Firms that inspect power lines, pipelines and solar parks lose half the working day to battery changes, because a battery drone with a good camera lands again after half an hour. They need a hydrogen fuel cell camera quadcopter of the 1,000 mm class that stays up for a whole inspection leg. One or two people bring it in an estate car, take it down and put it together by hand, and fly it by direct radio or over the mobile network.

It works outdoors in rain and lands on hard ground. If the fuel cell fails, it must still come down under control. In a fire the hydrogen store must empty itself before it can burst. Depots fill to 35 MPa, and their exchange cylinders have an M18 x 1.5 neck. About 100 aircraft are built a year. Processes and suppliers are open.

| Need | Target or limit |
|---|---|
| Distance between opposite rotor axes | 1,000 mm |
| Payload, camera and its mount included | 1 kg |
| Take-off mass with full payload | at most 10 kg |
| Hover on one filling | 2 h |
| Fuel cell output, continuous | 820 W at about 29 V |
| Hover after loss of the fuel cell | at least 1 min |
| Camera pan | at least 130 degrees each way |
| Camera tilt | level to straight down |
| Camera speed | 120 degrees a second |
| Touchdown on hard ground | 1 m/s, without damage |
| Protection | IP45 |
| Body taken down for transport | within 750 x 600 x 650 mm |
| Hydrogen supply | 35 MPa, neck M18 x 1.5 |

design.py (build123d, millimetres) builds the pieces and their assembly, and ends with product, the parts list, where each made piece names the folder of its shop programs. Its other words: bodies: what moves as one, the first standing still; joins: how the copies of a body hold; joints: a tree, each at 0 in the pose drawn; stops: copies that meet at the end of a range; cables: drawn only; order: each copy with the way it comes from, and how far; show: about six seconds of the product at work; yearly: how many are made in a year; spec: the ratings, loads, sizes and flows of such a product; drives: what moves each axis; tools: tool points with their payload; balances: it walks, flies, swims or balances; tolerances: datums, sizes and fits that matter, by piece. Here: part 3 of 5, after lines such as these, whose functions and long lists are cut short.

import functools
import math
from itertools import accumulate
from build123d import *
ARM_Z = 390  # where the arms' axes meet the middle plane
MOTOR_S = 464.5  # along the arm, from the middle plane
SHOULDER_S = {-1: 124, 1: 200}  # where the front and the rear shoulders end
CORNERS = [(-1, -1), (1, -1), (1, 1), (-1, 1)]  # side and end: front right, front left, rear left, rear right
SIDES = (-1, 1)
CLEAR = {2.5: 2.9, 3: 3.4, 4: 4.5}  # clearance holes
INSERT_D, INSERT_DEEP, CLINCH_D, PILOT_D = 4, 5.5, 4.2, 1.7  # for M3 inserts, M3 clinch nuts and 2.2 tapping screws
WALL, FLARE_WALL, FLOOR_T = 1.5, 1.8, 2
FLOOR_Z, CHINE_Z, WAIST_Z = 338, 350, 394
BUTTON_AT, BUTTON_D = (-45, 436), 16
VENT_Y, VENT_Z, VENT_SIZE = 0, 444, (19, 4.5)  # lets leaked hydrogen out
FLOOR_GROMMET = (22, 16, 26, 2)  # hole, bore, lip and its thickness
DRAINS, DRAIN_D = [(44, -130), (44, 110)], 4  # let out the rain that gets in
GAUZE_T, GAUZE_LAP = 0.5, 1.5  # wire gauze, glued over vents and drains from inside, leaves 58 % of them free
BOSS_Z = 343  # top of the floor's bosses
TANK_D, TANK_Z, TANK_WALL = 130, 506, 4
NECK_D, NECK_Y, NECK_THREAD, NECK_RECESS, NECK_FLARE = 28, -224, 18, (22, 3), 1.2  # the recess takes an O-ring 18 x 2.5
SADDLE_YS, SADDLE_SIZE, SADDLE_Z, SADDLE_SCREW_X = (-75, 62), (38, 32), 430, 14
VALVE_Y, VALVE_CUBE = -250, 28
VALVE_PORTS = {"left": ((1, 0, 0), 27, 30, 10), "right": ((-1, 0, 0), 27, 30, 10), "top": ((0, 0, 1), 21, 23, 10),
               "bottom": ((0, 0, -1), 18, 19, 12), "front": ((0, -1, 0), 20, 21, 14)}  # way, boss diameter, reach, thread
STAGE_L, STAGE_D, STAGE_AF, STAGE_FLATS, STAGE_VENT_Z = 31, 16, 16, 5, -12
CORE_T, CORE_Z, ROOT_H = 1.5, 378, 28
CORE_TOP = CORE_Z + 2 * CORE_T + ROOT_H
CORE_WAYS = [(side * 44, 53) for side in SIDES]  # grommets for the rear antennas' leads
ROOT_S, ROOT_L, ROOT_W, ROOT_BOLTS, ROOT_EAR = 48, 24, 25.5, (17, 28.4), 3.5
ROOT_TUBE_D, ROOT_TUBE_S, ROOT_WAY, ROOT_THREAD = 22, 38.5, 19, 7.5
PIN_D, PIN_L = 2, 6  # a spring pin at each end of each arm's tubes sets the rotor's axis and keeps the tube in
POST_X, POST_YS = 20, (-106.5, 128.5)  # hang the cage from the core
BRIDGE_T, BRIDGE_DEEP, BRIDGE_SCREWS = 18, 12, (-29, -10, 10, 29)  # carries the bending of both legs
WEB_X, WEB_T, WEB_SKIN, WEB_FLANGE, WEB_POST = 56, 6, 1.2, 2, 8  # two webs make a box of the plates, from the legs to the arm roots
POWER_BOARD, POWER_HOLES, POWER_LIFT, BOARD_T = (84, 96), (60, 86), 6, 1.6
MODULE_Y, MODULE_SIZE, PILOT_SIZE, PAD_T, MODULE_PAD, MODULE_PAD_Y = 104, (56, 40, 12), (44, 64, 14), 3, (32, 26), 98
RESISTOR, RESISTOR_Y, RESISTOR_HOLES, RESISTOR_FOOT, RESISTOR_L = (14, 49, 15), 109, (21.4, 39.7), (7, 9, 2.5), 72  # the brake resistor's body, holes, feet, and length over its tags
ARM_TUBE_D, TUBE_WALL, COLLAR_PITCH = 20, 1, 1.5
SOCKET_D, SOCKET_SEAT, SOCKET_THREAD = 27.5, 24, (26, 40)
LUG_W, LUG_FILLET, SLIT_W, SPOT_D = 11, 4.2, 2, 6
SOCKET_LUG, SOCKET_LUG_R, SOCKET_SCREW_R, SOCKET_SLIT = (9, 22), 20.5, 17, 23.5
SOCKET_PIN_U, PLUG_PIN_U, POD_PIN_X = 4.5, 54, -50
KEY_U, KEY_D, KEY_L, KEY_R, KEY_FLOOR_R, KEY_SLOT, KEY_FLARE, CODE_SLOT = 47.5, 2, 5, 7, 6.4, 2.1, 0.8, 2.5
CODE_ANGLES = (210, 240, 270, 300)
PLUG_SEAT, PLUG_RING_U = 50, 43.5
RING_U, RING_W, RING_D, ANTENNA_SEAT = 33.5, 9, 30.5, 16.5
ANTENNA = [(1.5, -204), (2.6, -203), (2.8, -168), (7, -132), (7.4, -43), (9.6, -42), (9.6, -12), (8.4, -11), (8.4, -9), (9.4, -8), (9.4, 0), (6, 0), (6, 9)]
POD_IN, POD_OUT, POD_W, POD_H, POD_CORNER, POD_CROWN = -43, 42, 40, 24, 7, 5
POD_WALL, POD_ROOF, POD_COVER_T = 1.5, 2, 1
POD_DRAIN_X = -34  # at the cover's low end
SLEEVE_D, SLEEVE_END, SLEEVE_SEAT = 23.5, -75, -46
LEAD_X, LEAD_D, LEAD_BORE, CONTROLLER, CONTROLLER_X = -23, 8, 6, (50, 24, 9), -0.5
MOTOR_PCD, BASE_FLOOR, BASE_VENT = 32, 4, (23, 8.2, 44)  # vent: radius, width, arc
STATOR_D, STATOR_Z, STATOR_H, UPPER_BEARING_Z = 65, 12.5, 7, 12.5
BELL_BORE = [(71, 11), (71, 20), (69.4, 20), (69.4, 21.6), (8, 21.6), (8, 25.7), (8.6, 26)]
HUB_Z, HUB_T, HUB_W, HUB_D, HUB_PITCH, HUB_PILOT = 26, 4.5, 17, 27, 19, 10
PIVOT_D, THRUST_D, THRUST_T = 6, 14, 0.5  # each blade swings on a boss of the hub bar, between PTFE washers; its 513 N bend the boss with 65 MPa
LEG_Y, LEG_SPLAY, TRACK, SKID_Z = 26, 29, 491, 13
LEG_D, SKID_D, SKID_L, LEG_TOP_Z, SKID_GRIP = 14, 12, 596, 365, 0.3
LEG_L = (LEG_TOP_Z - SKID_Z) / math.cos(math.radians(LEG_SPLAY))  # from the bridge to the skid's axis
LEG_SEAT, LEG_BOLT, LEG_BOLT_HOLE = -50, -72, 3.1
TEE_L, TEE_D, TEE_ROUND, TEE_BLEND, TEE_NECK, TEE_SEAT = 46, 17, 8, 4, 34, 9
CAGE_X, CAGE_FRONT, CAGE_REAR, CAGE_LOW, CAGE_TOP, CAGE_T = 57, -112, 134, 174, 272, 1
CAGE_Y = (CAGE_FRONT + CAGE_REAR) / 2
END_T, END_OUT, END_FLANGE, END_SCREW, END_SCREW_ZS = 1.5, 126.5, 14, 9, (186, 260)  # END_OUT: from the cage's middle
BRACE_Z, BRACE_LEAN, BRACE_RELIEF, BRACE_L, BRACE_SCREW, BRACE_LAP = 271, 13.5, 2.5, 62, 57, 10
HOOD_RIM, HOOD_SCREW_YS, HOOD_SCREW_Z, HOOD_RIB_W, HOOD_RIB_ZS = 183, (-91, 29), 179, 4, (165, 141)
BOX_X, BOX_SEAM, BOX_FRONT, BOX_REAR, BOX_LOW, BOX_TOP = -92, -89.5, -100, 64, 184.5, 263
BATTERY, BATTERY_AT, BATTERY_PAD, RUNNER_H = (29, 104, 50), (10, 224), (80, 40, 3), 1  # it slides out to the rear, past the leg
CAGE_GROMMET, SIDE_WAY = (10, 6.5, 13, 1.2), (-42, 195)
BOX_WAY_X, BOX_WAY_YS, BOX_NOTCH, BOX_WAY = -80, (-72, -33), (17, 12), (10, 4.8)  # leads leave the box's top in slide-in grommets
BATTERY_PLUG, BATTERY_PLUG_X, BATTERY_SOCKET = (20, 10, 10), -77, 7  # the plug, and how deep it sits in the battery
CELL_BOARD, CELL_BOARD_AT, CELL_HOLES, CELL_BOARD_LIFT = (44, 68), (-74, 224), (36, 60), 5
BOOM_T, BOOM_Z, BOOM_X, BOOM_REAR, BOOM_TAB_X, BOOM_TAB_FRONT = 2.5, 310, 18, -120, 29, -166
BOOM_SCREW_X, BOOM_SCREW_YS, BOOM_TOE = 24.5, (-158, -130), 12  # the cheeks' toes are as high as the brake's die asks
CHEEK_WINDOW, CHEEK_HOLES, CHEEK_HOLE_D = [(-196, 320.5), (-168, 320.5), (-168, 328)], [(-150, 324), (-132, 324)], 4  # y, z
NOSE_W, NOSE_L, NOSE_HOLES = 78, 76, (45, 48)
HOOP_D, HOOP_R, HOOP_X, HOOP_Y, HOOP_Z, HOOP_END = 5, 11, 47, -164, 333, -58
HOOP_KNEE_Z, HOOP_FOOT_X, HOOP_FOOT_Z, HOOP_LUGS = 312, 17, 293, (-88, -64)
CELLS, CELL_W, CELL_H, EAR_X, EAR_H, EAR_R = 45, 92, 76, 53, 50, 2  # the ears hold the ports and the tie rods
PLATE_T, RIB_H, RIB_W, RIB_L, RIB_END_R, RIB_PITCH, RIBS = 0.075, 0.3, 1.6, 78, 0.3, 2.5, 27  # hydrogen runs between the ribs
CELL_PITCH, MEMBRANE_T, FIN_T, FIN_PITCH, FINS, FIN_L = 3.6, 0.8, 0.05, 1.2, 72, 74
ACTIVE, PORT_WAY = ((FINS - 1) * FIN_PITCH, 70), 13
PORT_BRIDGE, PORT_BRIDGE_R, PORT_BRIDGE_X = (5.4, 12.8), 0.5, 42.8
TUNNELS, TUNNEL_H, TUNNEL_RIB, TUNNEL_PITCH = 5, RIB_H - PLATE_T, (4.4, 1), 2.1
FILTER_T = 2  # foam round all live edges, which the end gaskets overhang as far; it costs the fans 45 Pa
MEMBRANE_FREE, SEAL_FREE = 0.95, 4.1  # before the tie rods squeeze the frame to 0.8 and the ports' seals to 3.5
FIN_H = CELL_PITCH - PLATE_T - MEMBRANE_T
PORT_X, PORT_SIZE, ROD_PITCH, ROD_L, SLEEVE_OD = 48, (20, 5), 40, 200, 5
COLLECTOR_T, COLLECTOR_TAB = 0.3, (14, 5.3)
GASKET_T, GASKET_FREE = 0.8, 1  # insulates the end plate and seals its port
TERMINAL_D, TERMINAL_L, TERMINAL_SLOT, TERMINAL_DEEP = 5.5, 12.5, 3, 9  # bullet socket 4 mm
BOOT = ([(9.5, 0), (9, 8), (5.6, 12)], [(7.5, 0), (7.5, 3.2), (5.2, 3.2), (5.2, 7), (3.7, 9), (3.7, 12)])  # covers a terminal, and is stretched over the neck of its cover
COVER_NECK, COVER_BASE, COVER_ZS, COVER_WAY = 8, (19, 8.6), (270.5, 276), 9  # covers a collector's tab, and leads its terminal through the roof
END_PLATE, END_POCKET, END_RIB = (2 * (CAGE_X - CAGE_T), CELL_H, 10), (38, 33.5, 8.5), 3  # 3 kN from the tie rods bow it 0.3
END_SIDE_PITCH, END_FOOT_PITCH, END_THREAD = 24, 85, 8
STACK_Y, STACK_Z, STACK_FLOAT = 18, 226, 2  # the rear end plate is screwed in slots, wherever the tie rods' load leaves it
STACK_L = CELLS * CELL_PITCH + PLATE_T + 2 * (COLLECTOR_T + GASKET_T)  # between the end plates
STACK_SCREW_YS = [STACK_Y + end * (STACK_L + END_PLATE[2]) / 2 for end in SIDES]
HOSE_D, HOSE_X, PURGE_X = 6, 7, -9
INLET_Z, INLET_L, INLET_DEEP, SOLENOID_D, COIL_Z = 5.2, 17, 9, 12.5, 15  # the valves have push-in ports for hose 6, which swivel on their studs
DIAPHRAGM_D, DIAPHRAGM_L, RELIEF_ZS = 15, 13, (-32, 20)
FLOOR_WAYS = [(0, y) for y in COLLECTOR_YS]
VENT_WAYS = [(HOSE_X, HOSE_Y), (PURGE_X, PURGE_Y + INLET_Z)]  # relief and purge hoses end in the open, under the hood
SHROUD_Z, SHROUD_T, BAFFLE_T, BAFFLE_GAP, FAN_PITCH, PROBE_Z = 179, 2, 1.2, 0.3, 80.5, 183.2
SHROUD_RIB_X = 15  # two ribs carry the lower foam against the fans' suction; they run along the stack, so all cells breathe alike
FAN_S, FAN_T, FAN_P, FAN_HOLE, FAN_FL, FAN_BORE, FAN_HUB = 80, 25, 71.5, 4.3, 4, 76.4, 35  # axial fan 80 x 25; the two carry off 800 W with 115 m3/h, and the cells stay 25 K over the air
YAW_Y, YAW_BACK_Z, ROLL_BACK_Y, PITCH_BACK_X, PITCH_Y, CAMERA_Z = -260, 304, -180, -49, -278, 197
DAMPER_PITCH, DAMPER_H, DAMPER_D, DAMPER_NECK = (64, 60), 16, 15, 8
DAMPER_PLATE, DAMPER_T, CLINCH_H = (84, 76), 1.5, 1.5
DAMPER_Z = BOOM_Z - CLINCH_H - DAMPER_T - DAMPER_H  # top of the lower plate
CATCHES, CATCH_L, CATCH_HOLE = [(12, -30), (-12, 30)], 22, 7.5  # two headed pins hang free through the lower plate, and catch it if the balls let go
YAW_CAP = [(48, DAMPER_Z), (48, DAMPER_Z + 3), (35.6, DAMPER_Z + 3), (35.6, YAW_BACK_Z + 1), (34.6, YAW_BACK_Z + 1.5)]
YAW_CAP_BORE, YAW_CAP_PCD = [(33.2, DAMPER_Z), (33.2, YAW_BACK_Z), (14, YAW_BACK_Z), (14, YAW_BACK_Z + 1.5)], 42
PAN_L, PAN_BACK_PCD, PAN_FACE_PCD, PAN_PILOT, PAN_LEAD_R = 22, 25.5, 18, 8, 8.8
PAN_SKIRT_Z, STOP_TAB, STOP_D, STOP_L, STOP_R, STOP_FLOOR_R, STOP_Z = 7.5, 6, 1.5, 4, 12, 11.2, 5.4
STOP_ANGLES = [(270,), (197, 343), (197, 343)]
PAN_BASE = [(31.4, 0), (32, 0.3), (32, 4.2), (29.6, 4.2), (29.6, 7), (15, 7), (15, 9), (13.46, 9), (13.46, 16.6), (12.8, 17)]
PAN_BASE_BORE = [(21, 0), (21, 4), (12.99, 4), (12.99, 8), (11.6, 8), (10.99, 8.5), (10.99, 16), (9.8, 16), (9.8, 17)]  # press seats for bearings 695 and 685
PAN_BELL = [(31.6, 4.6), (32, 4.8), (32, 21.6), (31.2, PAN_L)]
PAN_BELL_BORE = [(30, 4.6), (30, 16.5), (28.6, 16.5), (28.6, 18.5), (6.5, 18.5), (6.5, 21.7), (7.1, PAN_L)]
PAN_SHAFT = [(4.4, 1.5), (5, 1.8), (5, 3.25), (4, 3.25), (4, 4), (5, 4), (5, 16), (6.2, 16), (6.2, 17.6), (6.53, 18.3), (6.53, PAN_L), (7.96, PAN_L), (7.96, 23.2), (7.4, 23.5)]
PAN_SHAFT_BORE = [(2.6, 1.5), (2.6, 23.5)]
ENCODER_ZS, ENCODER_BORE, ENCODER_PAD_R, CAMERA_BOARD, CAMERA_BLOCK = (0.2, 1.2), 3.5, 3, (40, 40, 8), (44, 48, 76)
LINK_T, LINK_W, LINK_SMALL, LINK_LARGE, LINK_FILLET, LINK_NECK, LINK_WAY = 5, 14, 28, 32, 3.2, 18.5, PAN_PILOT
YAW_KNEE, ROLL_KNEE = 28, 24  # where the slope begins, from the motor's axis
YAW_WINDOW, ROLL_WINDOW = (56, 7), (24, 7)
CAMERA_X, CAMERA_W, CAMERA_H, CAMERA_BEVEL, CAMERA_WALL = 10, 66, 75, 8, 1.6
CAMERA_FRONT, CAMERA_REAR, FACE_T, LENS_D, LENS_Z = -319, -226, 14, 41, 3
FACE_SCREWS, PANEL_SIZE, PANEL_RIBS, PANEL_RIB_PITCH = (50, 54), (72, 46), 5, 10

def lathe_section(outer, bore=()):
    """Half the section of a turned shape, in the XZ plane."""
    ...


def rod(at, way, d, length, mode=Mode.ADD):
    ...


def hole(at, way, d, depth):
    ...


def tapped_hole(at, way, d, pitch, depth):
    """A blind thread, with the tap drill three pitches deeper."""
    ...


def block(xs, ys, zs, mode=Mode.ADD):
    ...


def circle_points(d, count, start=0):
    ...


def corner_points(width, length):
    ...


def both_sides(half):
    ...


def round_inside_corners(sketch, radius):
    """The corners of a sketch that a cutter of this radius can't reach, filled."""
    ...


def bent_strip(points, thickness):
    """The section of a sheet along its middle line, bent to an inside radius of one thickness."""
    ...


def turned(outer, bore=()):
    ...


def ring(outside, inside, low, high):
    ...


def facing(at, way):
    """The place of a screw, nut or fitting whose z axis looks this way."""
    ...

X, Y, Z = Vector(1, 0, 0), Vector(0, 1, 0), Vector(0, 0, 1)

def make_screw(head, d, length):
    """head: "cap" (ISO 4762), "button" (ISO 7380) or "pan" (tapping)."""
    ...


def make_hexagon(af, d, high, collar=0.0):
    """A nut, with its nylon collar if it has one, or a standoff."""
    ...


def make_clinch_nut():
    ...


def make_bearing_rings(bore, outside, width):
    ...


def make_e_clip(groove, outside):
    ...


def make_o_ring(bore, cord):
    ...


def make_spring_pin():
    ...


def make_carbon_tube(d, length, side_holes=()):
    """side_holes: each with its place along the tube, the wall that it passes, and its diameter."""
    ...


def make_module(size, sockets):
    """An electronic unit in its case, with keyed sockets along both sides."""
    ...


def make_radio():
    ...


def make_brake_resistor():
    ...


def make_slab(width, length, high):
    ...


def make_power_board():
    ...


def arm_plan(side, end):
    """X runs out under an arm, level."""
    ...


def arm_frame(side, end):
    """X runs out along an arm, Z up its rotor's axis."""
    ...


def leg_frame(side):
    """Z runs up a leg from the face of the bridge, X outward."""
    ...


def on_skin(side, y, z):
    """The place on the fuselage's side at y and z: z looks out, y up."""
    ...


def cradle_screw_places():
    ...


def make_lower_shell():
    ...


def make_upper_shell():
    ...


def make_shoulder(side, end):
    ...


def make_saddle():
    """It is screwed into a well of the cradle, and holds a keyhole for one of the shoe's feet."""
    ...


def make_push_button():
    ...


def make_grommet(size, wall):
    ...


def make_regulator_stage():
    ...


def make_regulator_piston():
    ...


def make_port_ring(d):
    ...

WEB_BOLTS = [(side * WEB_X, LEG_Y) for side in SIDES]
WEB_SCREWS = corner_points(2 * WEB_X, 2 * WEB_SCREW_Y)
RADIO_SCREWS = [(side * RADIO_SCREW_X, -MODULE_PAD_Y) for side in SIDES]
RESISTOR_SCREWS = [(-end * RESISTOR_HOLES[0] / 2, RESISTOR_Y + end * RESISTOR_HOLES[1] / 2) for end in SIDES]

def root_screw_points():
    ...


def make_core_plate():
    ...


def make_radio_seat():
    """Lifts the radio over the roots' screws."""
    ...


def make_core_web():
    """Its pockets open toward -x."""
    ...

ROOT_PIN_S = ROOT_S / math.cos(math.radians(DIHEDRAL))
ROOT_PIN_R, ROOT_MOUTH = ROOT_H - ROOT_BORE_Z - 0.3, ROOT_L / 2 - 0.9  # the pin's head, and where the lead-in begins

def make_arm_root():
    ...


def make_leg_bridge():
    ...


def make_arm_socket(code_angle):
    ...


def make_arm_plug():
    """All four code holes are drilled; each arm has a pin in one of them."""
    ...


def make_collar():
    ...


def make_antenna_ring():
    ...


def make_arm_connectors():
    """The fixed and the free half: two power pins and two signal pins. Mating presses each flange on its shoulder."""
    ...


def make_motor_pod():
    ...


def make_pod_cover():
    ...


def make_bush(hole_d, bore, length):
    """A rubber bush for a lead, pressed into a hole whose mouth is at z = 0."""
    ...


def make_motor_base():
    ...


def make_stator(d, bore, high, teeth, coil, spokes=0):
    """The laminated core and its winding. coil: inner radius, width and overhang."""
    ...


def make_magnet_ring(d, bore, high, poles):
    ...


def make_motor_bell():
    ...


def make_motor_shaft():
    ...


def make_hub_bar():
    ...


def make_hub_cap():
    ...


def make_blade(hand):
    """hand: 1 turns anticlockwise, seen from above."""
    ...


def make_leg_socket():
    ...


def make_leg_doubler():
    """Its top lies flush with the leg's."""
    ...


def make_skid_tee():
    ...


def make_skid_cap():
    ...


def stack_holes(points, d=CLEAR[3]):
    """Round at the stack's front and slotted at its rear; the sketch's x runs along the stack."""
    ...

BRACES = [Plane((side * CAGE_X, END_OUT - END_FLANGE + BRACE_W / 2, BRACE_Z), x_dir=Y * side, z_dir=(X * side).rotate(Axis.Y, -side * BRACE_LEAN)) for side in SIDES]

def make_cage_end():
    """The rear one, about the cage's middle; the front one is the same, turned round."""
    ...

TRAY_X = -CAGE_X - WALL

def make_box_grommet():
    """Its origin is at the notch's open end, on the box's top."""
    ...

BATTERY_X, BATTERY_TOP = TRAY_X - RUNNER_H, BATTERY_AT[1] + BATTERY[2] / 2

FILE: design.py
def make_battery():
    """A hard case with a keyed socket in its top."""
    thick, length, high = BATTERY
    with BuildPart() as battery:
        with BuildSketch(Plane.YZ.offset(BATTERY_X)):
            with Locations(BATTERY_AT):
                RectangleRounded(length, high, 3)
        extrude(amount=-thick)
        with BuildSketch(Plane.XY.offset(BATTERY_TOP)):
            with Locations((BATTERY_PLUG_X, BOX_WAY_YS[1])):
                RectangleRounded(BATTERY_PLUG[0] + 0.02, BATTERY_PLUG[1] + 0.02, 3)
        extrude(amount=-BATTERY_SOCKET, mode=Mode.SUBTRACT)
    return battery.part


BOOM_FRONT = YAW_Y + NOSE_L / 2
BOOM_TOE_Y, BOOM_FLOOR_W = BOOM_FRONT + BOOM_T, 2 * (BOOM_X - 2 * BOOM_T)  # a relief with a round end parts each cheek from the plate
BOOM_WAYS = [(-205, 12, 9), (-172, 14, 25), (-140, 14, 25)]  # y, width, length


def nose_outline():
    with BuildSketch() as outline:
        with Locations((0, YAW_Y)):
            RectangleRounded(NOSE_W, NOSE_L, 4)
            with GridLocations(*NOSE_HOLES, 2, 2):
                Circle(CLEAR[3] / 2, mode=Mode.SUBTRACT)
        with Locations((0, BOOM_FRONT + BOOM_T / 2)):
            Rectangle(BOOM_FLOOR_W, BOOM_T)
            with GridLocations(BOOM_FLOOR_W, 0, 2, 1):
                Circle(BOOM_T / 2, mode=Mode.SUBTRACT)
    return outline.sketch


def boom_ways():
    with BuildSketch() as ways:
        for y, width, length in BOOM_WAYS:
            with Locations((0, y)):
                RectangleRounded(width, length, 2)
    return ways.sketch


def make_nose_boom():
    x, low, top = BOOM_X - BOOM_T / 2, BOOM_Z + BOOM_T / 2, FLOOR_Z - BOOM_T / 2
    with BuildPart() as boom:
        extrude(Plane.XZ.offset(-BOOM_TOE_Y) * bent_strip(both_sides([(BOOM_TAB_X, top), (x, top), (x, low)]), BOOM_T), amount=BOOM_REAR - BOOM_TOE_Y, dir=Y)
        with BuildSketch(Plane.YZ):
            Polygon((BOOM_TOE_Y, BOOM_Z + BOOM_TOE), (BOOM_TAB_FRONT, FLOOR_Z - 2 * BOOM_T), (BOOM_TAB_FRONT, FLOOR_Z), (BOOM_TOE_Y, FLOOR_Z), align=None)
            Polygon(*CHEEK_WINDOW, align=None)
            with Locations(*CHEEK_HOLES):
                Circle(CHEEK_HOLE_D / 2)
        extrude(amount=BOOM_TAB_X, both=True, mode=Mode.SUBTRACT)
        extrude(Pos(0, 0, BOOM_Z) * nose_outline(), amount=BOOM_T, dir=Z)
        extrude(Pos(0, 0, BOOM_Z) * boom_ways(), amount=BOOM_T, dir=Z, mode=Mode.SUBTRACT)
        for side in SIDES:
            for y in BOOM_SCREW_YS:
                hole((side * BOOM_SCREW_X, y, FLOOR_Z), -Z, CLEAR[3], BOOM_T)
    return boom.part


def hoop_points():
    half = [(HOOP_X, HOOP_END, HOOP_Z), (HOOP_X, HOOP_Y, HOOP_Z), (HOOP_X, HOOP_Y, HOOP_KNEE_Z), (HOOP_FOOT_X, HOOP_Y, HOOP_FOOT_Z)]
    return [Vector(p) for p in half] + [Vector(-x, y, z) for x, y, z in reversed(half)]


def make_guard_hoop():
    points = hoop_points()
    with BuildPart() as hoop:
        with BuildLine():
            start = points[0]
            for before, corner, after in zip(points, points[1:], points[2:]):
                inward, outward = (corner - before).normalized(), (after - corner).normalized()
                lead = HOOP_R * math.tan(math.radians(inward.get_angle(outward) / 2))
                Line(start, corner - inward * lead)
                start = corner + outward * lead
                TangentArc(corner - inward * lead, start, tangent=inward)
            Line(start, points[-1])
        with BuildSketch(Plane(points[0], z_dir=-Y)):
            Circle(HOOP_D / 2)
        sweep()
    return hoop.part


# ---- Fuel cell

def eared_outline(ear_x, inside_r, grow=0.0):
    with BuildSketch() as outline:
        RectangleRounded(CELL_W + 2 * grow, CELL_H + 2 * grow, EAR_R + grow)
        RectangleRounded(2 * (ear_x + grow), EAR_H + 2 * grow, EAR_R + grow)
    return round_inside_corners(outline, inside_r)


def cell_outline(grow=0.0):
    with BuildSketch() as outline:
        add(eared_outline(EAR_X, EAR_R, grow))
        with GridLocations(2 * PORT_X, ROD_PITCH, 2, 2):
            Circle(SLEEVE_OD / 2 + 0.1, mode=Mode.SUBTRACT)
        with GridLocations(2 * PORT_X, 1, 2, 1):
            SlotOverall(*PORT_SIZE, rotation=90, mode=Mode.SUBTRACT)
    return outline.sketch


def plate_ribs(z):
    with BuildPart() as ribs:
        with BuildSketch(Plane.XY.offset(z)):
            with GridLocations(1, RIB_PITCH, 1, RIBS):
                RectangleRounded(RIB_L, RIB_W, RIB_H + RIB_END_R)
        extrude(amount=RIB_H, taper=45)
    return ribs.part


def make_bipolar_plate():
    """Pressed ribs carry the anode and part its hydrogen channels; the fin of the next cell bears on its back."""
    crests, hollows = plate_ribs(PLATE_T), plate_ribs(0)
    with BuildPart() as plate:
        extrude(cell_outline(), amount=PLATE_T)
        add(crests)
        add(hollows, mode=Mode.SUBTRACT)
    return plate.part


def make_closing_plate():
    """Ends the last cell's air ways, and lies flat on the rear collector."""
    with BuildPart() as plate:
        extrude(cell_outline(), amount=PLATE_T)
    return plate.part


def tunnel_ribs(z):
    with BuildPart() as ribs:
        with BuildSketch(Plane.XY.offset(z)):
            with GridLocations(1, TUNNEL_PITCH, 1, TUNNELS + 1):
                RectangleRounded(*TUNNEL_RIB, 2 * TUNNEL_H)
        extrude(amount=TUNNEL_H, taper=45)
    return ribs.part


def make_port_bridge():
    """It stands on its ribs, and its back is bonded in the membrane's seal."""
    crests, hollows = tunnel_ribs(PLATE_T), tunnel_ribs(0)
    with BuildPart() as bridge:
        with BuildSketch():
            RectangleRounded(*PORT_BRIDGE, PORT_BRIDGE_R)
        extrude(amount=PLATE_T)
        add(crests)
        add(hollows, mode=Mode.SUBTRACT)
    return bridge.part


def make_membrane():
    """A flat membrane with its diffusion layers, in a moulded-on frame whose thick sides seal the ports; drawn free."""
    width, _ = ACTIVE
    with BuildPart() as membrane:
        extrude(cell_outline(), amount=SEAL_FREE)
        with BuildSketch(Plane.XY.offset(MEMBRANE_FREE)):
            Rectangle(width + 0.4, FIN_L + 0.2)
            Rectangle(width - 2 * FIN_PITCH, CELL_H)  # leaves four lugs that locate the fin
        extrude(amount=SEAL_FREE, mode=Mode.SUBTRACT)
        with BuildSketch():
            Rectangle(*ACTIVE)
            Rectangle(2 * PORT_X, PORT_WAY)
        extrude(amount=RIB_H, mode=Mode.SUBTRACT)
    return membrane.part


def make_cathode_fin():
    with BuildPart() as fin:
        with BuildSketch(Plane.XZ):
            with GridLocations(FIN_PITCH, 1, FINS, 1, align=Align.MIN):
                Rectangle(FIN_T, FIN_H, align=(Align.CENTER, Align.MIN))
            with Locations(*[(k * FIN_PITCH, (FIN_H - FIN_T) * (1 - k % 2)) for k in range(FINS - 1)]):
                Rectangle(FIN_PITCH, FIN_T, align=Align.MIN)
        extrude(amount=-FIN_L)
    return fin.part


def make_collector():
    width, high = COLLECTOR_TAB
    with BuildPart() as collector:
        with BuildSketch():
            add(cell_outline())
            with Locations((0, CELL_H / 2)):
                RectangleRounded(width, 2 * high, 2)
        extrude(amount=COLLECTOR_T)
    return collector.part


def make_stack_terminal():
    with BuildPart() as terminal:
        rod((0, 0, -TERMINAL_SLOT), Z, TERMINAL_D, TERMINAL_L)
        hole((0, 0, TERMINAL_L - TERMINAL_SLOT), -Z, 4, TERMINAL_DEEP)
        Box(TERMINAL_D, COLLECTOR_T + 0.04, TERMINAL_SLOT, align=(Align.CENTER, Align.CENTER, Align.MAX), mode=Mode.SUBTRACT)
    return terminal.part


def make_end_gasket():
    """Its overhang lengthens the creepage from collector to end plate to 4.8, and closes the filter's ends."""
    with BuildPart() as gasket:
        extrude(cell_outline(FILTER_T), amount=GASKET_FREE)
    return gasket.part


def make_filter_mat():
    """One of two, as it lies on the stack: over the cells' air ways, and stuck to their sides."""
    with BuildSketch() as section:
        add(eared_outline(EAR_X, EAR_R, FILTER_T))
        add(eared_outline(EAR_X, EAR_R), mode=Mode.SUBTRACT)
        split(bisect_by=Plane.XZ, keep=Keep.BOTTOM)
    with BuildPart() as mat:
        extrude(section.sketch, amount=STACK_L / 2 - GASKET_T, both=True)
        for end in SIDES:
            block((-COLLECTOR_TAB[0] / 2, COLLECTOR_TAB[0] / 2), (0, CELL_H), (end * (STACK_L / 2 - GASKET_T - COLLECTOR_T), end * STACK_L), Mode.SUBTRACT)
    return mat.part


def make_terminal_cover():
    """About its terminal; it is bedded in silicone on gasket and filter."""
    low, (shoulder, top) = STACK_Z + CELL_H / 2 + FILTER_T, COVER_ZS
    with BuildPart() as cover:
        with BuildSketch(Plane.XY.offset(low)):
            SlotOverall(*COVER_BASE)
        extrude(amount=shoulder - low)
        rod((0, 0, low), Z, COVER_NECK, top - low)
        hole((0, 0, low), Z, TERMINAL_D + 0.2, top - low)
        block((-COLLECTOR_TAB[0] / 2 - 0.4, COLLECTOR_TAB[0] / 2 + 0.4), (-0.7, 0.7), (low, STACK_Z + CELL_H / 2 + COLLECTOR_TAB[1] + 0.2), Mode.SUBTRACT)
    return cover.part


def make_stack_end_plate():
    width, high, thick = END_PLATE
    with BuildPart() as plate:
        extrude(eared_outline(width / 2, 5), amount=thick, dir=Z)
        with BuildSketch(Plane.XY.offset(thick)):
            with GridLocations(END_POCKET[0] + END_RIB, END_POCKET[1] + END_RIB, 2, 2):
                RectangleRounded(*END_POCKET[:2], 5)
        extrude(amount=-END_POCKET[2], mode=Mode.SUBTRACT)
        for x, y in corner_points(2 * PORT_X, ROD_PITCH):
            hole((x, y, 0), Z, CLEAR[4], thick)
        hole((PORT_X, 0, 0), Z, 5, thick)
        for side in SIDES:
            tapped_hole((side * END_FOOT_PITCH / 2, -high / 2, thick / 2), Y, 3, 0.5, END_THREAD)
            for up in SIDES:
                tapped_hole((side * width / 2, up * END_SIDE_PITCH / 2, thick / 2), X * -side, 3, 0.5, END_THREAD)
    return plate.part


def make_solenoid_valve():
    with BuildPart() as valve:
        revolve(lathe_section([(5, -6), (5, 0), (12, 0), (12, 10.5), (SOLENOID_D, 10.5), (SOLENOID_D, 21), (11, 22)]), Axis.Z)
        rod((0, 0, INLET_Z), Y, 9.5, INLET_L)
        hole((0, INLET_L, INLET_Z), -Y, HOSE_D, INLET_DEEP)
        hole((0, 0, INLET_Z), Y, 2, INLET_L)
        hole((0, 0, -6), Z, 2.6, 12.5)
    return valve.part


def make_diaphragm_regulator():
    return turned([(5, -6), (5, 0), (DIAPHRAGM_D, 0), (DIAPHRAGM_D, DIAPHRAGM_L)], [(2.6, -6), (2.6, DIAPHRAGM_L - 7), (5, DIAPHRAGM_L - 7), (5, DIAPHRAGM_L)])


def make_relief_valve():
    """The supply hose enters above and the vent hose leaves below; its stem plugs into the supply valve."""
    (low, high), stem = RELIEF_ZS, PORT_X - INLET_L + INLET_DEEP - HOSE_X
    with BuildPart() as valve:
        revolve(lathe_section([(10, low), (10, -20), (14, -20), (14, 6), (10, 6), (10, high)]), Axis.Z)
        rod((0, 0, 0), X, HOSE_D, stem)
        hole((0, 0, 0), X, 3, stem)
        hole((0, 0, -2), Z, 3, high)
        for z, inward in ((low, Z), (high, -Z)):
            hole((0, 0, z), inward, HOSE_D, INLET_DEEP)
    return valve.part


FAN_YS = [STACK_Y + end * FAN_PITCH / 2 for end in SIDES]
FAN_SCREWS = [(side * FAN_P / 2, y + side * FAN_P / 2) for y in FAN_YS for side in SIDES]
SHROUD_SCREWS = [(side * END_FOOT_PITCH / 2, y) for side in SIDES for y in STACK_SCREW_YS]


def make_fan_shroud():
    """A plenum under the cells, on a baffle that closes the cage and so keeps the exhaust from the intake."""
    half, side_x, top = STACK_L / 2, CELL_W / 2, STACK_Z - CELL_H / 2
    wall_x, end_y = CAGE_X - CAGE_T - BAFFLE_GAP, END_OUT - END_T - BAFFLE_GAP
    with BuildPart() as shroud:
        with BuildSketch(Plane.XY.offset(SHROUD_Z)):
            with Locations((0, CAGE_Y)):
                RectangleRounded(2 * wall_x, 2 * end_y, 2)
            with Locations(*[(side * wall_x, y) for side in SIDES for y in HOOD_SCREW_YS]):
                Rectangle(5, 8, mode=Mode.SUBTRACT)  # clear of the hood's nuts
            with Locations(*[(-wall_x, y) for y in FAN_YS]):
                SlotOverall(16, 3, mode=Mode.SUBTRACT)  # for the fans' leads
            with Locations(*VENT_WAYS):
                Circle(HOSE_D / 2 + 0.3, mode=Mode.SUBTRACT)
        extrude(amount=BAFFLE_T)
        block((-side_x, side_x), (STACK_Y - half - WALL, STACK_Y + half + STACK_FLOAT + WALL), (SHROUD_Z, top - FILTER_T))
        for x, y in SHROUD_SCREWS:
            out = math.copysign(1, y - STACK_Y)
            block((x - 3.5, x + 3.5), (y - END_PLATE[2] / 2, y + END_PLATE[2] / 2), (SHROUD_Z, top - FILTER_T))
            block((x - 3.5, x + 3.5), (y - out * (END_PLATE[2] / 2 - STACK_FLOAT - BAFFLE_GAP), y + out * END_PLATE[2] / 2), (SHROUD_Z, top))  # clear of the gasket's overhang
        block((WALL - side_x, side_x - WALL), (STACK_Y - half, STACK_Y + half), (SHROUD_Z + SHROUD_T, STACK_Z), Mode.SUBTRACT)
        for y in FAN_YS:
            hole((0, y, SHROUD_Z), Z, FAN_BORE, SHROUD_T)
        for x in (side * SHROUD_RIB_X for side in SIDES):
            block((x - WALL / 2, x + WALL / 2), (STACK_Y - half, STACK_Y + half), (SHROUD_Z + SHROUD_T, top - FILTER_T))
        for x, y in FAN_SCREWS:
            hole((x, y, SHROUD_Z), Z, CLEAR[4], SHROUD_T)
        extrude(Plane((0, 0, top), x_dir=Y, z_dir=-Z) * stack_holes([(y, x) for x, y in SHROUD_SCREWS]), amount=top - SHROUD_Z, mode=Mode.SUBTRACT)
        hole((-side_x, STACK_Y, PROBE_Z), X, 3.2, WALL)
    return shroud.part


def make_fan_frame():
    with BuildPart() as frame:
        with BuildSketch(Plane.XY, Plane.XY.offset(FAN_T - FAN_FL)):
            RectangleRounded(FAN_S, FAN_S, 3.5)
        extrude(amount=FAN_FL)
        rod((0, 0, 0), Z, FAN_S - 0.4, FAN_T)
        hole((0, 0, 0), Z, FAN_BORE, FAN_T)
        with BuildSketch():
            Circle(FAN_HUB / 2)
            Rectangle(4, FAN_BORE + 1)
            Rectangle(FAN_BORE + 1, 4)
        extrude(amount=3)
        for x, y in corner_points(FAN_P, FAN_P):
            hole((x, y, 0), Z, FAN_HOLE, FAN_T)
    return frame.part


def make_fan_rotor():
    low, high, tip = 3.4, FAN_T - 0.5, FAN_BORE / 2 - 1
    with BuildPart() as blade:
        for r, lean in ((FAN_HUB / 2 - 3, 55), (tip + 2, 32)):
            half = 9.2 / math.sin(math.radians(lean))
            with BuildSketch(Plane((r, 0, (low + high) / 2), Y.rotate(Axis.X, lean), X)):
                with BuildLine():
                    ThreePointArc((-half, 0), (0, 0.14 * half + 1), (half, 0))
                    ThreePointArc((half, 0), (0, 0.14 * half), (-half, 0))
                make_face()
        loft()
        rod((0, 0, low), Z, 2 * tip, high - low, Mode.INTERSECT)
    with BuildPart() as rotor:
        rod((0, 0, low), Z, FAN_HUB, high - low)
        with PolarLocations(0, 7):
            add(blade.part)
    return rotor.part

# ---- Gimbal

def damper_plate_outline(way):
    with BuildSketch() as outline:
        RectangleRounded(*DAMPER_PLATE, 8)
        Circle(way / 2, mode=Mode.SUBTRACT)
        with GridLocations(*DAMPER_PITCH, 2, 2):
            Circle(DAMPER_NECK / 2, mode=Mode.SUBTRACT)
        with GridLocations(DAMPER_PITCH[0], 1, 2, 1):
            SlotOverall(34, 10, rotation=90, mode=Mode.SUBTRACT)
    return outline.sketch


def make_upper_damper_plate():
    with BuildPart() as plate:
        with BuildSketch():
            add(damper_plate_outline(42))
            RectangleRounded(NOSE_W, NOSE_L, 4, mode=Mode.INTERSECT)
            with Locations((0, NOSE_L / 4)):
                Rectangle(8, NOSE_L / 2 + 2, mode=Mode.SUBTRACT)  # way for the harness
            with Locations(*corner_points(*NOSE_HOLES), *CATCHES):
                Circle(CLINCH_D / 2, mode=Mode.SUBTRACT)
        extrude(amount=DAMPER_T)
    return plate.part


def make_lower_damper_plate():
    with BuildPart() as plate:
        with BuildSketch():
            add(damper_plate_outline(YAW_CAP_BORE[0][0]))
            with PolarLocations(YAW_CAP_PCD / 2, 3, 30):
                Circle(CLEAR[2.5] / 2, mode=Mode.SUBTRACT)
            with Locations(*CATCHES):
                Circle(CATCH_HOLE / 2, mode=Mode.SUBTRACT)
        extrude(amount=DAMPER_T)
    return plate.part


def make_damper():
    lip = [(DAMPER_NECK + 2.5, -DAMPER_T - 1.2), (DAMPER_NECK + 2.5, -DAMPER_T), (DAMPER_NECK, -DAMPER_T), (DAMPER_NECK, 0), (11, 0), (11, 2), (13.6, 4), (DAMPER_D, 6.6)]
    return turned(lip + [(d, DAMPER_H - z) for d, z in reversed(lip)], [(5, lip[0][1]), (5, 2), (10, DAMPER_H / 2), (5, DAMPER_H - 2), (5, DAMPER_H - lip[0][1])])


def make_yaw_cap():
    with BuildPart() as cap:
        revolve(lathe_section(YAW_CAP, YAW_CAP_BORE), Axis.Z)
        for pcd, d in ((YAW_CAP_PCD, 2.5), (PAN_BACK_PCD, CLEAR[2.5])):
            for x, y in circle_points(pcd, 3, 30):
                hole((x, y, DAMPER_Z), Z, d, DAMPER_H)
    return cap.part


def make_gimbal_motor_base():
    with BuildPart() as base:
        revolve(lathe_section(PAN_BASE, PAN_BASE_BORE), Axis.Z)
        for x, y in circle_points(PAN_BACK_PCD, 3, 90):
            hole((x, y, 0), Z, 2.5, PAN_L)
        hole((0, -PAN_LEAD_R, 0), Z, 2, PAN_L)
        with Locations(*[Rot(0, 0, angle) for angle in STOP_ANGLES[0] + STOP_ANGLES[1]]):
            hole((STOP_FLOOR_R, 0, STOP_Z), X, STOP_D, STOP_L)
    return base.part


def make_gimbal_motor_bell():
    with BuildPart() as bell:
        revolve(lathe_section(PAN_BELL, PAN_BELL_BORE), Axis.Z)
        with BuildSketch():
            Circle(PAN_L)
            Rectangle(STOP_TAB, PAN_L, align=(Align.CENTER, Align.MIN), mode=Mode.SUBTRACT)
        extrude(amount=PAN_SKIRT_Z, mode=Mode.SUBTRACT)
        for x, y in circle_points(PAN_FACE_PCD, 3, 90):
            hole((x, y, 0), Z, 2.5, PAN_L)
    return bell.part


def make_gimbal_shaft():
    return turned(PAN_SHAFT, PAN_SHAFT_BORE)


# Each motor's z runs from its back to its face, and its y away from the link that holds it
YAW_MOTOR = Plane((0, YAW_Y, YAW_BACK_Z), x_dir=X, z_dir=-Z)
ROLL_MOTOR = Plane((0, ROLL_BACK_Y, CAMERA_Z), x_dir=-X, z_dir=-Y)
PITCH_MOTOR = Plane((PITCH_BACK_X, PITCH_Y, CAMERA_Z), x_dir=Z, z_dir=X)


def link_pad(plane, d, toward):
    """A round pad on a motor's face or back, running out into the link's width."""
    with BuildSketch() as outline:
        Circle(d / 2)
        Rectangle(LINK_NECK, LINK_W, align=(Align.MIN, Align.CENTER), rotation=math.degrees(math.atan2(toward.dot(plane.y_dir), toward.dot(plane.x_dir))))
    return plane * round_inside_corners(outline, LINK_FILLET)


def motor_holes(plane, pcd, middle, depth):
    with Locations(plane.location):
        hole((0, 0, -depth), Z, middle, 2 * depth)
        for x, y in circle_points(pcd, 3, 90):
            hole((x, y, -depth), Z, CLEAR[2.5], 2 * depth)


def link_side(held, out, holding, along, knee):
    """The link's slope, between a motor's face and the back of the next; out: along the first motor's axis, along: toward the second."""
    start, end = held.offset(PAN_L).origin, holding.origin
    run, drop = (end - start).dot(along) + LINK_T, (end - start).dot(out)
    ease = LINK_T * math.tan(math.radians(22.5))
    with BuildSketch(Plane(start, x_dir=along, z_dir=along.cross(out))) as side:
        outer, inner = [(knee, 0), (run, run - knee)], [(run - LINK_T, run - knee + ease), (knee - ease, LINK_T)]
        Polygon((LINK_NECK, 0), *outer, (run, drop - LINK_NECK), (run - LINK_T, drop - LINK_NECK), *inner, (LINK_NECK, LINK_T), align=None)
        for corners, radius in ((outer, 2 * LINK_T), (inner, LINK_T)):
            fillet([side.vertices().sort_by_distance(corner)[0] for corner in corners], radius)
    return side.sketch


def link_slope(held, holding, knee):
    """The middle of the slope's outer face: y runs along the slope, z looks out."""
    start, along = held.offset(PAN_L).origin, -holding.z_dir
    half = ((holding.origin - start).dot(along) + LINK_T - knee) / 2
    return Plane(start + along * (knee + half) + held.z_dir * half, x_dir=held.z_dir.cross(along), z_dir=along - held.z_dir)


def make_link(held, holding, knee, window):
    face, along = held.offset(PAN_L), -holding.z_dir
    with BuildPart() as link:
        extrude(link_pad(face, LINK_SMALL, along), amount=LINK_T, dir=held.z_dir)
        extrude(link_side(held, held.z_dir, holding, along, knee), amount=LINK_W / 2, both=True)
        extrude(link_pad(holding, LINK_LARGE, -held.z_dir), amount=LINK_T, dir=along)
        motor_holes(face, PAN_FACE_PCD, PAN_PILOT, LINK_T)
        motor_holes(holding, PAN_BACK_PCD, LINK_WAY, LINK_T)
        with BuildSketch(link_slope(held, holding, knee)):
            SlotOverall(*window, rotation=90)
        extrude(amount=-LINK_T - 1, mode=Mode.SUBTRACT)
    return link.part


def make_yaw_arm():
    return make_link(YAW_MOTOR, ROLL_MOTOR, YAW_KNEE, YAW_WINDOW)


def make_roll_arm():
    return make_link(ROLL_MOTOR, PITCH_MOTOR, ROLL_KNEE, ROLL_WINDOW)


def camera_plane(y):
    return Plane((CAMERA_X, y, CAMERA_Z), x_dir=X, z_dir=-Y)


def camera_section(inset=0.0):
    with BuildSketch() as outline:
        Rectangle(CAMERA_W - 2 * inset, CAMERA_H - 2 * inset)
        chamfer(outline.vertices(), CAMERA_BEVEL - 0.6 * inset)
    return outline.sketch


CAMERA_LEFT, PANEL_Y = CAMERA_X + CAMERA_W / 2, (CAMERA_FRONT + CAMERA_REAR) / 2


def make_camera_case():
    length, right = CAMERA_REAR - CAMERA_FRONT, CAMERA_X - CAMERA_W / 2
    face = PITCH_MOTOR.offset(PAN_L)
    with BuildPart() as case:
        extrude(camera_plane(CAMERA_REAR) * camera_section(), amount=length)
        chamfer(case.faces().sort_by(Axis.Y)[-1].edges(), 1)
        extrude(camera_plane(CAMERA_REAR - CAMERA_WALL) * camera_section(CAMERA_WALL), amount=length, mode=Mode.SUBTRACT)
        rod(face.origin, X, LINK_SMALL - 2, LINK_T)
        motor_holes(face, PAN_FACE_PCD, PAN_PILOT + 0.2, LINK_T + 1)
        hole((right + 1, PITCH_Y, CAMERA_Z), X, LINK_SMALL - 2, 1)
        with Locations(camera_plane(CAMERA_FRONT).location):
            for x, y in corner_points(*FACE_SCREWS):
                block((x - math.copysign(2.5, x), math.copysign(CAMERA_W / 2 - 1, x)), (y - 2.5, y + 2.5), (0, -10))
                hole((x, y, 0), -Z, PILOT_D, 9)
            for side in SIDES:  # rails under the zoom module
                block((side * 14, side * 16), (1 - CAMERA_H / 2, LENS_Z - CAMERA_BLOCK[1] / 2), (-2, 1 - length))
        with BuildSketch(Plane.YZ.offset(CAMERA_LEFT)):
            with Locations((PANEL_Y, CAMERA_Z)):
                RectangleRounded(PANEL_SIZE[0] - 6, PANEL_SIZE[1] - 6, 2)
        extrude(amount=-CAMERA_WALL, mode=Mode.SUBTRACT)
    return case.part


def make_camera_panel():
    """Taped over the opening through which the pitch motor's screws are driven."""
    with BuildPart() as panel:
        with BuildSketch():
            RectangleRounded(PANEL_SIZE[0] - 6.4, PANEL_SIZE[1] - 6.4, 2)
        extrude(amount=-CAMERA_WALL)
        with BuildSketch():
            RectangleRounded(*PANEL_SIZE, 2)
        extrude(amount=0.8)
        with BuildSketch(Plane.XY.offset(0.8)):
            with GridLocations(1, PANEL_RIB_PITCH, 1, PANEL_RIBS):
                SlotOverall(PANEL_SIZE[0] - 4, 3.5)
        extrude(amount=0.8)
    return panel.part


WINDOW_Z, WINDOW_D = FACE_T - 6, 34


def make_camera_face():
    half, top = CAMERA_W / 2, CAMERA_H / 2
    with BuildPart() as face:
        extrude(camera_section(), amount=FACE_T)
        facets = [((0, top, 1), (0, 1, 0.85)), ((0, -top, 7), (0, -1, 0.9)), *[((side * half, 0, 7), (side, 0, 0.9)) for side in SIDES]]
        facets += [((side * (half - 4), top - 4, 0.6), (side, 1, 1.9)) for side in SIDES] + [((side * (half - 4), 4 - top, 4), (side, -1, 2)) for side in SIDES]
        for at, way in facets:
            split(bisect_by=Plane(at, z_dir=way), keep=Keep.BOTTOM)
        with BuildSketch(*[Plane.XZ.offset((k + 1 - PANEL_RIBS / 2) * PANEL_RIB_PITCH) for k in range(PANEL_RIBS - 1)]):  # grooves round the side facets
            Polygon((half - 0.7, 0), (half, 0), (half, FACE_T), (half - 7.2, FACE_T), (half - 0.7, 6.7), align=None)
            mirror(about=Plane.YZ)
        extrude(amount=1, both=True, mode=Mode.SUBTRACT)
        with BuildSketch():
            with Locations((0, LENS_Z - 2)):
                RectangleRounded(CAMERA_BLOCK[0] - 2, CAMERA_BLOCK[1] + 6, 6)
        extrude(amount=3, mode=Mode.SUBTRACT)
        opening = lathe_section([(31, 0), (31, WINDOW_Z), (WINDOW_D + 0.2, WINDOW_Z), (WINDOW_D + 0.2, FACE_T - 3), (LENS_D - 3, FACE_T - 3), (LENS_D, FACE_T)])
        revolve(Pos(0, LENS_Z, 0) * opening, Axis((0, LENS_Z, 0), Z), mode=Mode.SUBTRACT)
        for x, y in corner_points(*FACE_SCREWS):
            hole((x, y, 0), Z, 2.5, FACE_T)
            hole((x, y, 3), Z, 5, FACE_T)
    return face.part


def make_zoom_module():
    width, high, length = CAMERA_BLOCK
    with BuildPart() as module:
        block((-width / 2, width / 2), (-high / 2, high / 2), (-2, -2 - length))
        revolve(lathe_section([(30, -2), (30, WINDOW_Z - 1), (26, WINDOW_Z - 1), (20, WINDOW_Z - 3), (12, WINDOW_Z - 1.5), (5, WINDOW_Z - 1)]), Axis.Z)
    return module.part


# ---- Places

ALONG = Rot(0, 90, 0)  # lays a turned piece along an arm, its +x downward
UPSIDE_DOWN = Rot(180, 0, 0)
HANDS = [1, -1, 1, -1]  # of the four rotors; 1 turns anticlockwise, seen from above
ARMS = [arm_frame(side, end) for side, end in CORNERS]
ARM_JOINTS = [arm * Pos(SHOULDER_S[end], 0, 0) * ALONG for arm, (_, end) in zip(ARMS, CORNERS)]
PODS = [arm * Pos(MOTOR_S, 0, 0) for arm in ARMS]
MOTORS = [pod * Pos(0, 0, POD_H / 2) for pod in PODS]
ROOT_TUBE_L = {end: s + SOCKET_SEAT - ROOT_TUBE_S for end, s in SHOULDER_S.items()}
ARM_TUBE_L = {end: MOTOR_S + SLEEVE_SEAT - s - PLUG_SEAT for end, s in SHOULDER_S.items()}
KEY_PLACE = facing((KEY_R, 0, KEY_U), X)
CODE_PINS = [joint * Rot(0, 0, angle) * KEY_PLACE for joint, angle in zip(ARM_JOINTS, CODE_ANGLES)]
PIN_SUNK = 0.2  # below the skin
LEGS = [leg_frame(side) for side in SIDES]
TEES = [leg * Pos(0, 0, -LEG_L) for leg in LEGS]
LEG_TUBE_L = LEG_L + LEG_SEAT - TEE_SEAT
SKID_ENDS = [facing((side * TRACK / 2, LEG_Y + end * SKID_L / 2, SKID_Z), Y * end) for side in SIDES for end in SIDES]
VALVE = Vector(0, VALVE_Y, TANK_Z)
PORTS = {name: facing(VALVE + Vector(way) * reach, way) for name, (way, _, reach, _) in VALVE_PORTS.items()}
NECK = facing((0, NECK_Y, TANK_Z), -Y)
BONNET_PLACE = Plane(PORTS["front"].position, x_dir=-X, z_dir=-Y).location
STAGES = [Pos(PORTS["bottom"].position - Z * k * STAGE_L) for k in range(3)]  # two stages and the hose fitting
STACK = Plane((0, STACK_Y - STACK_L / 2, STACK_Z), x_dir=-X, z_dir=Y).location
CELL_PLACES = [STACK * Pos(0, 0, GASKET_T + COLLECTOR_T + k * CELL_PITCH) for k in range(CELLS + 1)]
FILTERS = [STACK * Pos(0, 0, STACK_L / 2) * Rot(0, 0, turn) for turn in (0, 180)]
END_PLATES = [STACK * Rot(0, 180, 0), STACK * Pos(0, 0, STACK_L)]
TAB_Z = STACK_Z + CELL_H / 2 + COLLECTOR_TAB[1]
ROD_POINTS = corner_points(2 * PORT_X, ROD_PITCH)
FANS = [Pos(0, y, SHROUD_Z - FAN_T) for y in FAN_YS]
CAGE_ENDS = [Pos(0, CAGE_Y, 0) * Rot(0, 0, 180), Pos(0, CAGE_Y, 0)]
BRACE_SCREWS = [end * brace.location * Pos(0, BRACE_SCREW, 0) for end in CAGE_ENDS for brace in BRACES]
POSTS = [(side * POST_X, y) for y in POST_YS for side in SIDES]
BOOM_SCREWS = [(side * BOOM_SCREW_X, y) for side in SIDES for y in BOOM_SCREW_YS]
SADDLE_SCREWS = [(side * SADDLE_SCREW_X, y) for y in SADDLE_YS for side in SIDES]
PANS = [plane.location for plane in (YAW_MOTOR, ROLL_MOTOR, PITCH_MOTOR)]
STOP_PINS = [[pan * Rot(0, 0, angle) * facing((STOP_R, 0, STOP_Z), X) for angle in angles] for pan, angles in zip(PANS, STOP_ANGLES)]
NOSE = Pos(0, YAW_Y, 0)
FACE = camera_plane(CAMERA_FRONT).location
UPPER_PLATE_Z = DAMPER_Z + DAMPER_H
CATCH_Z = UPPER_PLATE_Z + DAMPER_T - CATCH_L
POWER_Z = CORE_Z + POWER_LIFT
DRAIN_PLACES = [*[Pos(side * x, y, FLOOR_Z + FLOOR_T) for side in SIDES for x, y in DRAINS], Pos(BOX_WAY_X, CELL_BOARD_AT[0], BOX_LOW + WALL),
                *[pod * Pos(POD_DRAIN_X, 0, -POD_H / 2) for pod in PODS]]  # in the fuselage, the side box and the pods
BOARD_PLACE = Plane((TRAY_X - CELL_BOARD_LIFT, *CELL_BOARD_AT), x_dir=-Y, z_dir=-X).location


def spread(places, points, z=0.0, turn=Location()):
    """A pattern of points at each of the places."""
    return [place * Pos(x, y, z) * turn for place in places for x, y in points]


if __name__ == "__main__":
    cap = functools.cache(functools.partial(make_screw, "cap"))
    button = functools.cache(functools.partial(make_screw, "button"))
    tapping, nut, stack_nut = make_screw("pan", 2.2, 6.5), make_hexagon(5.5, 3, 2.4, 1.6), make_hexagon(7, 4, 3.2, 1.8)
    insert, clinch_nut = ring(INSERT_D, 3, -4, 0), make_clinch_nut()
    core_plate, arm_root, grommet, post, board_post = make_core_plate(), make_arm_root(), make_grommet(FLOOR_GROMMET, FLOOR_T), make_hexagon(5.5, 3, CORE_Z - BOSS_Z), ring(CLINCH_D, 3, 0, POWER_LIFT)
    root_tubes = {end: make_carbon_tube(ROOT_TUBE_D, length, [(ROOT_PIN_S - ROOT_TUBE_S, -X, PIN_D), (length - SOCKET_SEAT + SOCKET_PIN_U, Y, PIN_D)]) for end, length in ROOT_TUBE_L.items()}
    arm_tubes = {end: make_carbon_tube(ARM_TUBE_D, length, [(PLUG_PIN_U - PLUG_SEAT, Y, PIN_D), (length - SLEEVE_SEAT + POD_PIN_X, Y, PIN_D)]) for end, length in ARM_TUBE_L.items()}
    spring_pin, plug, collar, antenna_ring, antenna = make_spring_pin(), make_arm_plug(), make_collar(), make_antenna_ring(), turned(ANTENNA)
    cellular_antenna, (fixed_connector, free_connector) = turned(ANTENNA), make_arm_connectors()
    key, plug_seal, pod, pod_cover, controller = ring(KEY_D, 0, 0, KEY_L), make_o_ring(19, 1.5), make_motor_pod(), make_pod_cover(), make_slab(*CONTROLLER)
    base, bell, shaft, magnets = make_motor_base(), make_motor_bell(), make_motor_shaft(), make_magnet_ring(BELL_BORE[0][0] - 0.04, STATOR_D + 1, STATOR_H + 1, 28)
    stator, winding = make_stator(STATOR_D, 20, STATOR_H, 24, (22, 5.2, 1.6), 6)
    lower_inner, lower_outer = make_bearing_rings(6, 15, 5)
    upper_inner, upper_outer = make_bearing_rings(6, 13, 5)
    clip, hub_bar, hub_cap, blades = make_e_clip(5, 11), make_hub_bar(), make_hub_cap(), {hand: make_blade(hand) for hand in SIDES}
    leg_socket, doubler, tee, skid_cap, skid = make_leg_socket(), make_leg_doubler(), make_skid_tee(), make_skid_cap(), make_carbon_tube(SKID_D, SKID_L)
    leg = make_carbon_tube(LEG_D, LEG_TUBE_L, [(LEG_TUBE_L + LEG_BOLT - LEG_SEAT, wall, LEG_BOLT_HOLE) for wall in (X, -X)])
    saddle, push_button, button_nut = make_saddle(), make_push_button(), make_hexagon(19, BUTTON_D, 2.5)
    port_ring, stage_ring, stage, piston = make_port_ring(10), make_port_ring(12), make_regulator_stage(), make_regulator_piston()
    head_ring, stem_ring = make_o_ring(8.2, 1), make_o_ring(3.2, 1)
    plate, membrane, fin, collector, end_plate = make_bipolar_plate(), make_membrane(), make_cathode_fin(), make_collector(), make_stack_end_plate()
    tie_rod, washer, solenoid, fan_frame, fan_rotor, cage_end = ring(4, 0, -ROD_L, 0), ring(9, 4.3, 0, 0.8), make_solenoid_valve(), make_fan_frame(), make_fan_rotor(), make_cage_end()
    sleeve, cage_grommet, core_grommet = ring(SLEEVE_OD, 4.1, 0.2, STACK_L - 0.2), make_grommet(CAGE_GROMMET, CAGE_T), make_grommet(CAGE_GROMMET, CORE_T)
    pan_base, pan_bell, pan_shaft, pan_magnets = make_gimbal_motor_base(), make_gimbal_motor_bell(), make_gimbal_shaft(), make_magnet_ring(29.96, 26.6, 8, 14)
    pan_stator, pan_winding = make_stator(26, 13.5, 7, 12, (8.4, 3.8, 1.2))
    back_inner, back_outer = make_bearing_rings(5, 13, 4)
    front_inner, front_outer = make_bearing_rings(5, 11, 5)
    pan_clip, encoder, encoder_ring, damper = make_e_clip(4, 9), ring(20.9, ENCODER_BORE, *ENCODER_ZS), ring(12, 5.04, 1.8, 3), make_damper()
    web, lock_ring, gasket, terminal, boot = make_core_web(), make_o_ring(26, 1.5), make_end_gasket(), make_stack_terminal(), turned(*BOOT)
    module_pad, thrust_washer, stop_pin = make_slab(*MODULE_PAD, PAD_T), ring(THRUST_D, PIVOT_D + 0.1, 0, THRUST_T), ring(STOP_D, 0, 0, STOP_L)
    port_bridge, filter_mat, terminal_cover = make_port_bridge(), make_filter_mat(), make_terminal_cover()
    catch, catch_washer = ring(CLINCH_D, 3, 0, CATCH_L), ring(9, 3.2, 0, 0.8)
    vent_gauze, drain_gauze = make_slab(*[size + 2 * GAUZE_LAP for size in VENT_SIZE[::-1]], GAUZE_T), ring(DRAIN_D + 2 * GAUZE_LAP, 0, 0, GAUZE_T)
    lead_bush, harness_bush, box_grommet = make_bush(LEAD_D, LEAD_BORE, POD_ROOF + BASE_FLOOR), make_bush(LINK_WAY, 6, 3.3), make_box_grommet()
    blade_places = [[motor * Rot(0, 0, turn) * Pos(0, 0, HUB_Z + HUB_T + THRUST_T) for turn in (90, -90)] for motor in MOTORS]
    button_places, cradle_screws, level = [on_skin(side, *BUTTON_AT) for side in SIDES], cradle_screw_places(), [Location()]

    assembly = Compound(children=[
        Location() * make_lower_shell(),  # Lower shell-1
        Location() * make_upper_shell(),  # Upper shell-1
        *[on_skin(side, VENT_Y, VENT_Z) * Pos(0, 0, -WALL - GAUZE_T - 0.05) * vent_gauze for side in SIDES],  # Vent gauze
        *[place * drain_gauze for place in DRAIN_PLACES],  # Drain gauze
        *[place * insert for place in spread(level, BOOM_SCREWS, FLOOR_Z, UPSIDE_DOWN)],  # Floor insert
        *[place * grommet for place in spread(level, FLOOR_WAYS, FLOOR_Z)],  # Grommet
        *[place * Pos(0, 0, 0.05) * push_button for place in button_places],  # Push button
        *[place * Pos(0, 0, -WALL - 2.55) * button_nut for place in button_places],  # Button nut
        *[Pos(0, 0, z) * core_plate for z in (CORE_Z, CORE_TOP - CORE_T)],  # Core plate
        *[place * core_grommet for place in spread(level, CORE_WAYS, CORE_TOP - CORE_T)],  # Core grommet

        *[arm_plan(side, end) * Pos(ROOT_S, 0, CORE_Z + CORE_T - ARM_Z) * arm_root for side, end in CORNERS],  # Arm root
        *[Pos(p.X, p.Y, z) * turn * button(3, 8) for z, turn in ((CORE_Z, UPSIDE_DOWN), (CORE_TOP, Location())) for p in root_screw_points()],  # Root screw, thread lock
        *[Pos(side * WEB_X, 0, (CORE_Z + CORE_TOP) / 2) * Rot(0, 90 - 90 * side, 0) * web for side in SIDES],  # Core web
        *[place * button(3, 8) for z, turn in ((CORE_Z, UPSIDE_DOWN), (CORE_TOP, Location())) for place in spread(level, WEB_SCREWS, z, turn)],  # Web screw, thread lock
        *[place * button(3, 35) for place in spread(level, WEB_BOLTS, CORE_TOP)],  # Web bolt, thread lock
        Pos(0, LEG_Y, CORE_Z) * make_leg_bridge(),  # Leg bridge-1
        *[Pos(x, LEG_Y, CORE_Z + CORE_T) * button(3, 8) for x in BRIDGE_SCREWS],  # Bridge screw, thread lock
        *[place * post for place in spread(level, POSTS, BOSS_Z)],  # Post
        *[place * button(3, 8) for place in spread(level, POSTS, CORE_Z + CORE_T)],  # Post screw
        *[place * board_post for place in spread(level, corner_points(*POWER_HOLES), CORE_Z)],  # Board standoff
        Pos(0, 0, POWER_Z) * make_power_board(),  # Power board-1
        *[place * button(3, 6) for place in spread(level, corner_points(*POWER_HOLES), POWER_Z + BOARD_T)],  # Power board screw
        Pos(0, 0, CORE_TOP) * make_slab(*PILOT_SIZE[:2], PAD_T),  # Damping pad-1
        Pos(0, 0, CORE_TOP + PAD_T) * make_module(PILOT_SIZE, 5),  # Flight controller-1
        *[place * clinch_nut for points, z in ((RESISTOR_SCREWS, CORE_Z), (RADIO_SCREWS, CORE_TOP - CORE_T)) for place in spread(level, points, z, UPSIDE_DOWN)],  # Core clinch nut
        Pos(0, 0, CORE_Z + CORE_T) * make_brake_resistor(),  # Brake resistor-1
        *[place * button(3, 6) for place in spread(level, RESISTOR_SCREWS, CORE_Z + CORE_T + RESISTOR_FOOT[2])],  # Resistor screw
        Pos(0, 0, CORE_TOP) * make_radio_seat(),  # Radio seat-1
        Pos(0, -MODULE_Y, CORE_TOP + PAD_T) * make_radio(),  # Radio-1
        *[place * button(3, 20) for place in spread(level, RADIO_SCREWS, CORE_TOP + PAD_T + MODULE_SIZE[2])],  # Radio screw
        Pos(0, MODULE_PAD_Y, CORE_TOP) * module_pad,  # Module pad-1
        Pos(0, MODULE_Y, CORE_TOP + PAD_T) * make_module(MODULE_SIZE, 3),  # Cellular modem-1
        *[arm * Pos(ROOT_TUBE_S, 0, 0) * ALONG * root_tubes[-1] for arm in ARMS[:2]],  # Front root tube
        *[arm * Pos(ROOT_TUBE_S, 0, 0) * ALONG * root_tubes[1] for arm in ARMS[2:]],  # Rear root tube
        *[arm * Pos(ROOT_PIN_S, 0, ROOT_PIN_R) * spring_pin for arm in ARMS],  # Root pin
        Location() * make_shoulder(-1, -1),  # Front right shoulder-1
        Location() * make_shoulder(1, -1),  # Front left shoulder-1
        Location() * make_shoulder(1, 1),  # Rear left shoulder-1
        Location() * make_shoulder(-1, 1),  # Rear right shoulder-1
        ARM_JOINTS[0] * make_arm_socket(CODE_ANGLES[0]),  # Front right arm socket-1
        ARM_JOINTS[1] * make_arm_socket(CODE_ANGLES[1]),  # Front left arm socket-1
        ARM_JOINTS[2] * make_arm_socket(CODE_ANGLES[2]),  # Rear left arm socket-1
        ARM_JOINTS[3] * make_arm_socket(CODE_ANGLES[3]),  # Rear right arm socket-1
        *[place * facing((0, SOCKET_D / 2 - PIN_SUNK, SOCKET_PIN_U), Y) * spring_pin for place in ARM_JOINTS],  # Socket pin
        *[place * facing((SOCKET_SCREW_R, LUG_W / 2, sum(SOCKET_LUG) / 2), Y) * cap(3, 10) for place in ARM_JOINTS],  # Socket screw
        *[place * fixed_connector for place in ARM_JOINTS],  # Arm connector socket
        *[place * Pos(0, 0, RING_U) * antenna_ring for place in ARM_JOINTS],  # Antenna ring
        *[place * facing((ANTENNA_SEAT, 0, RING_U), -X) * antenna for place in ARM_JOINTS[:2]],  # Antenna
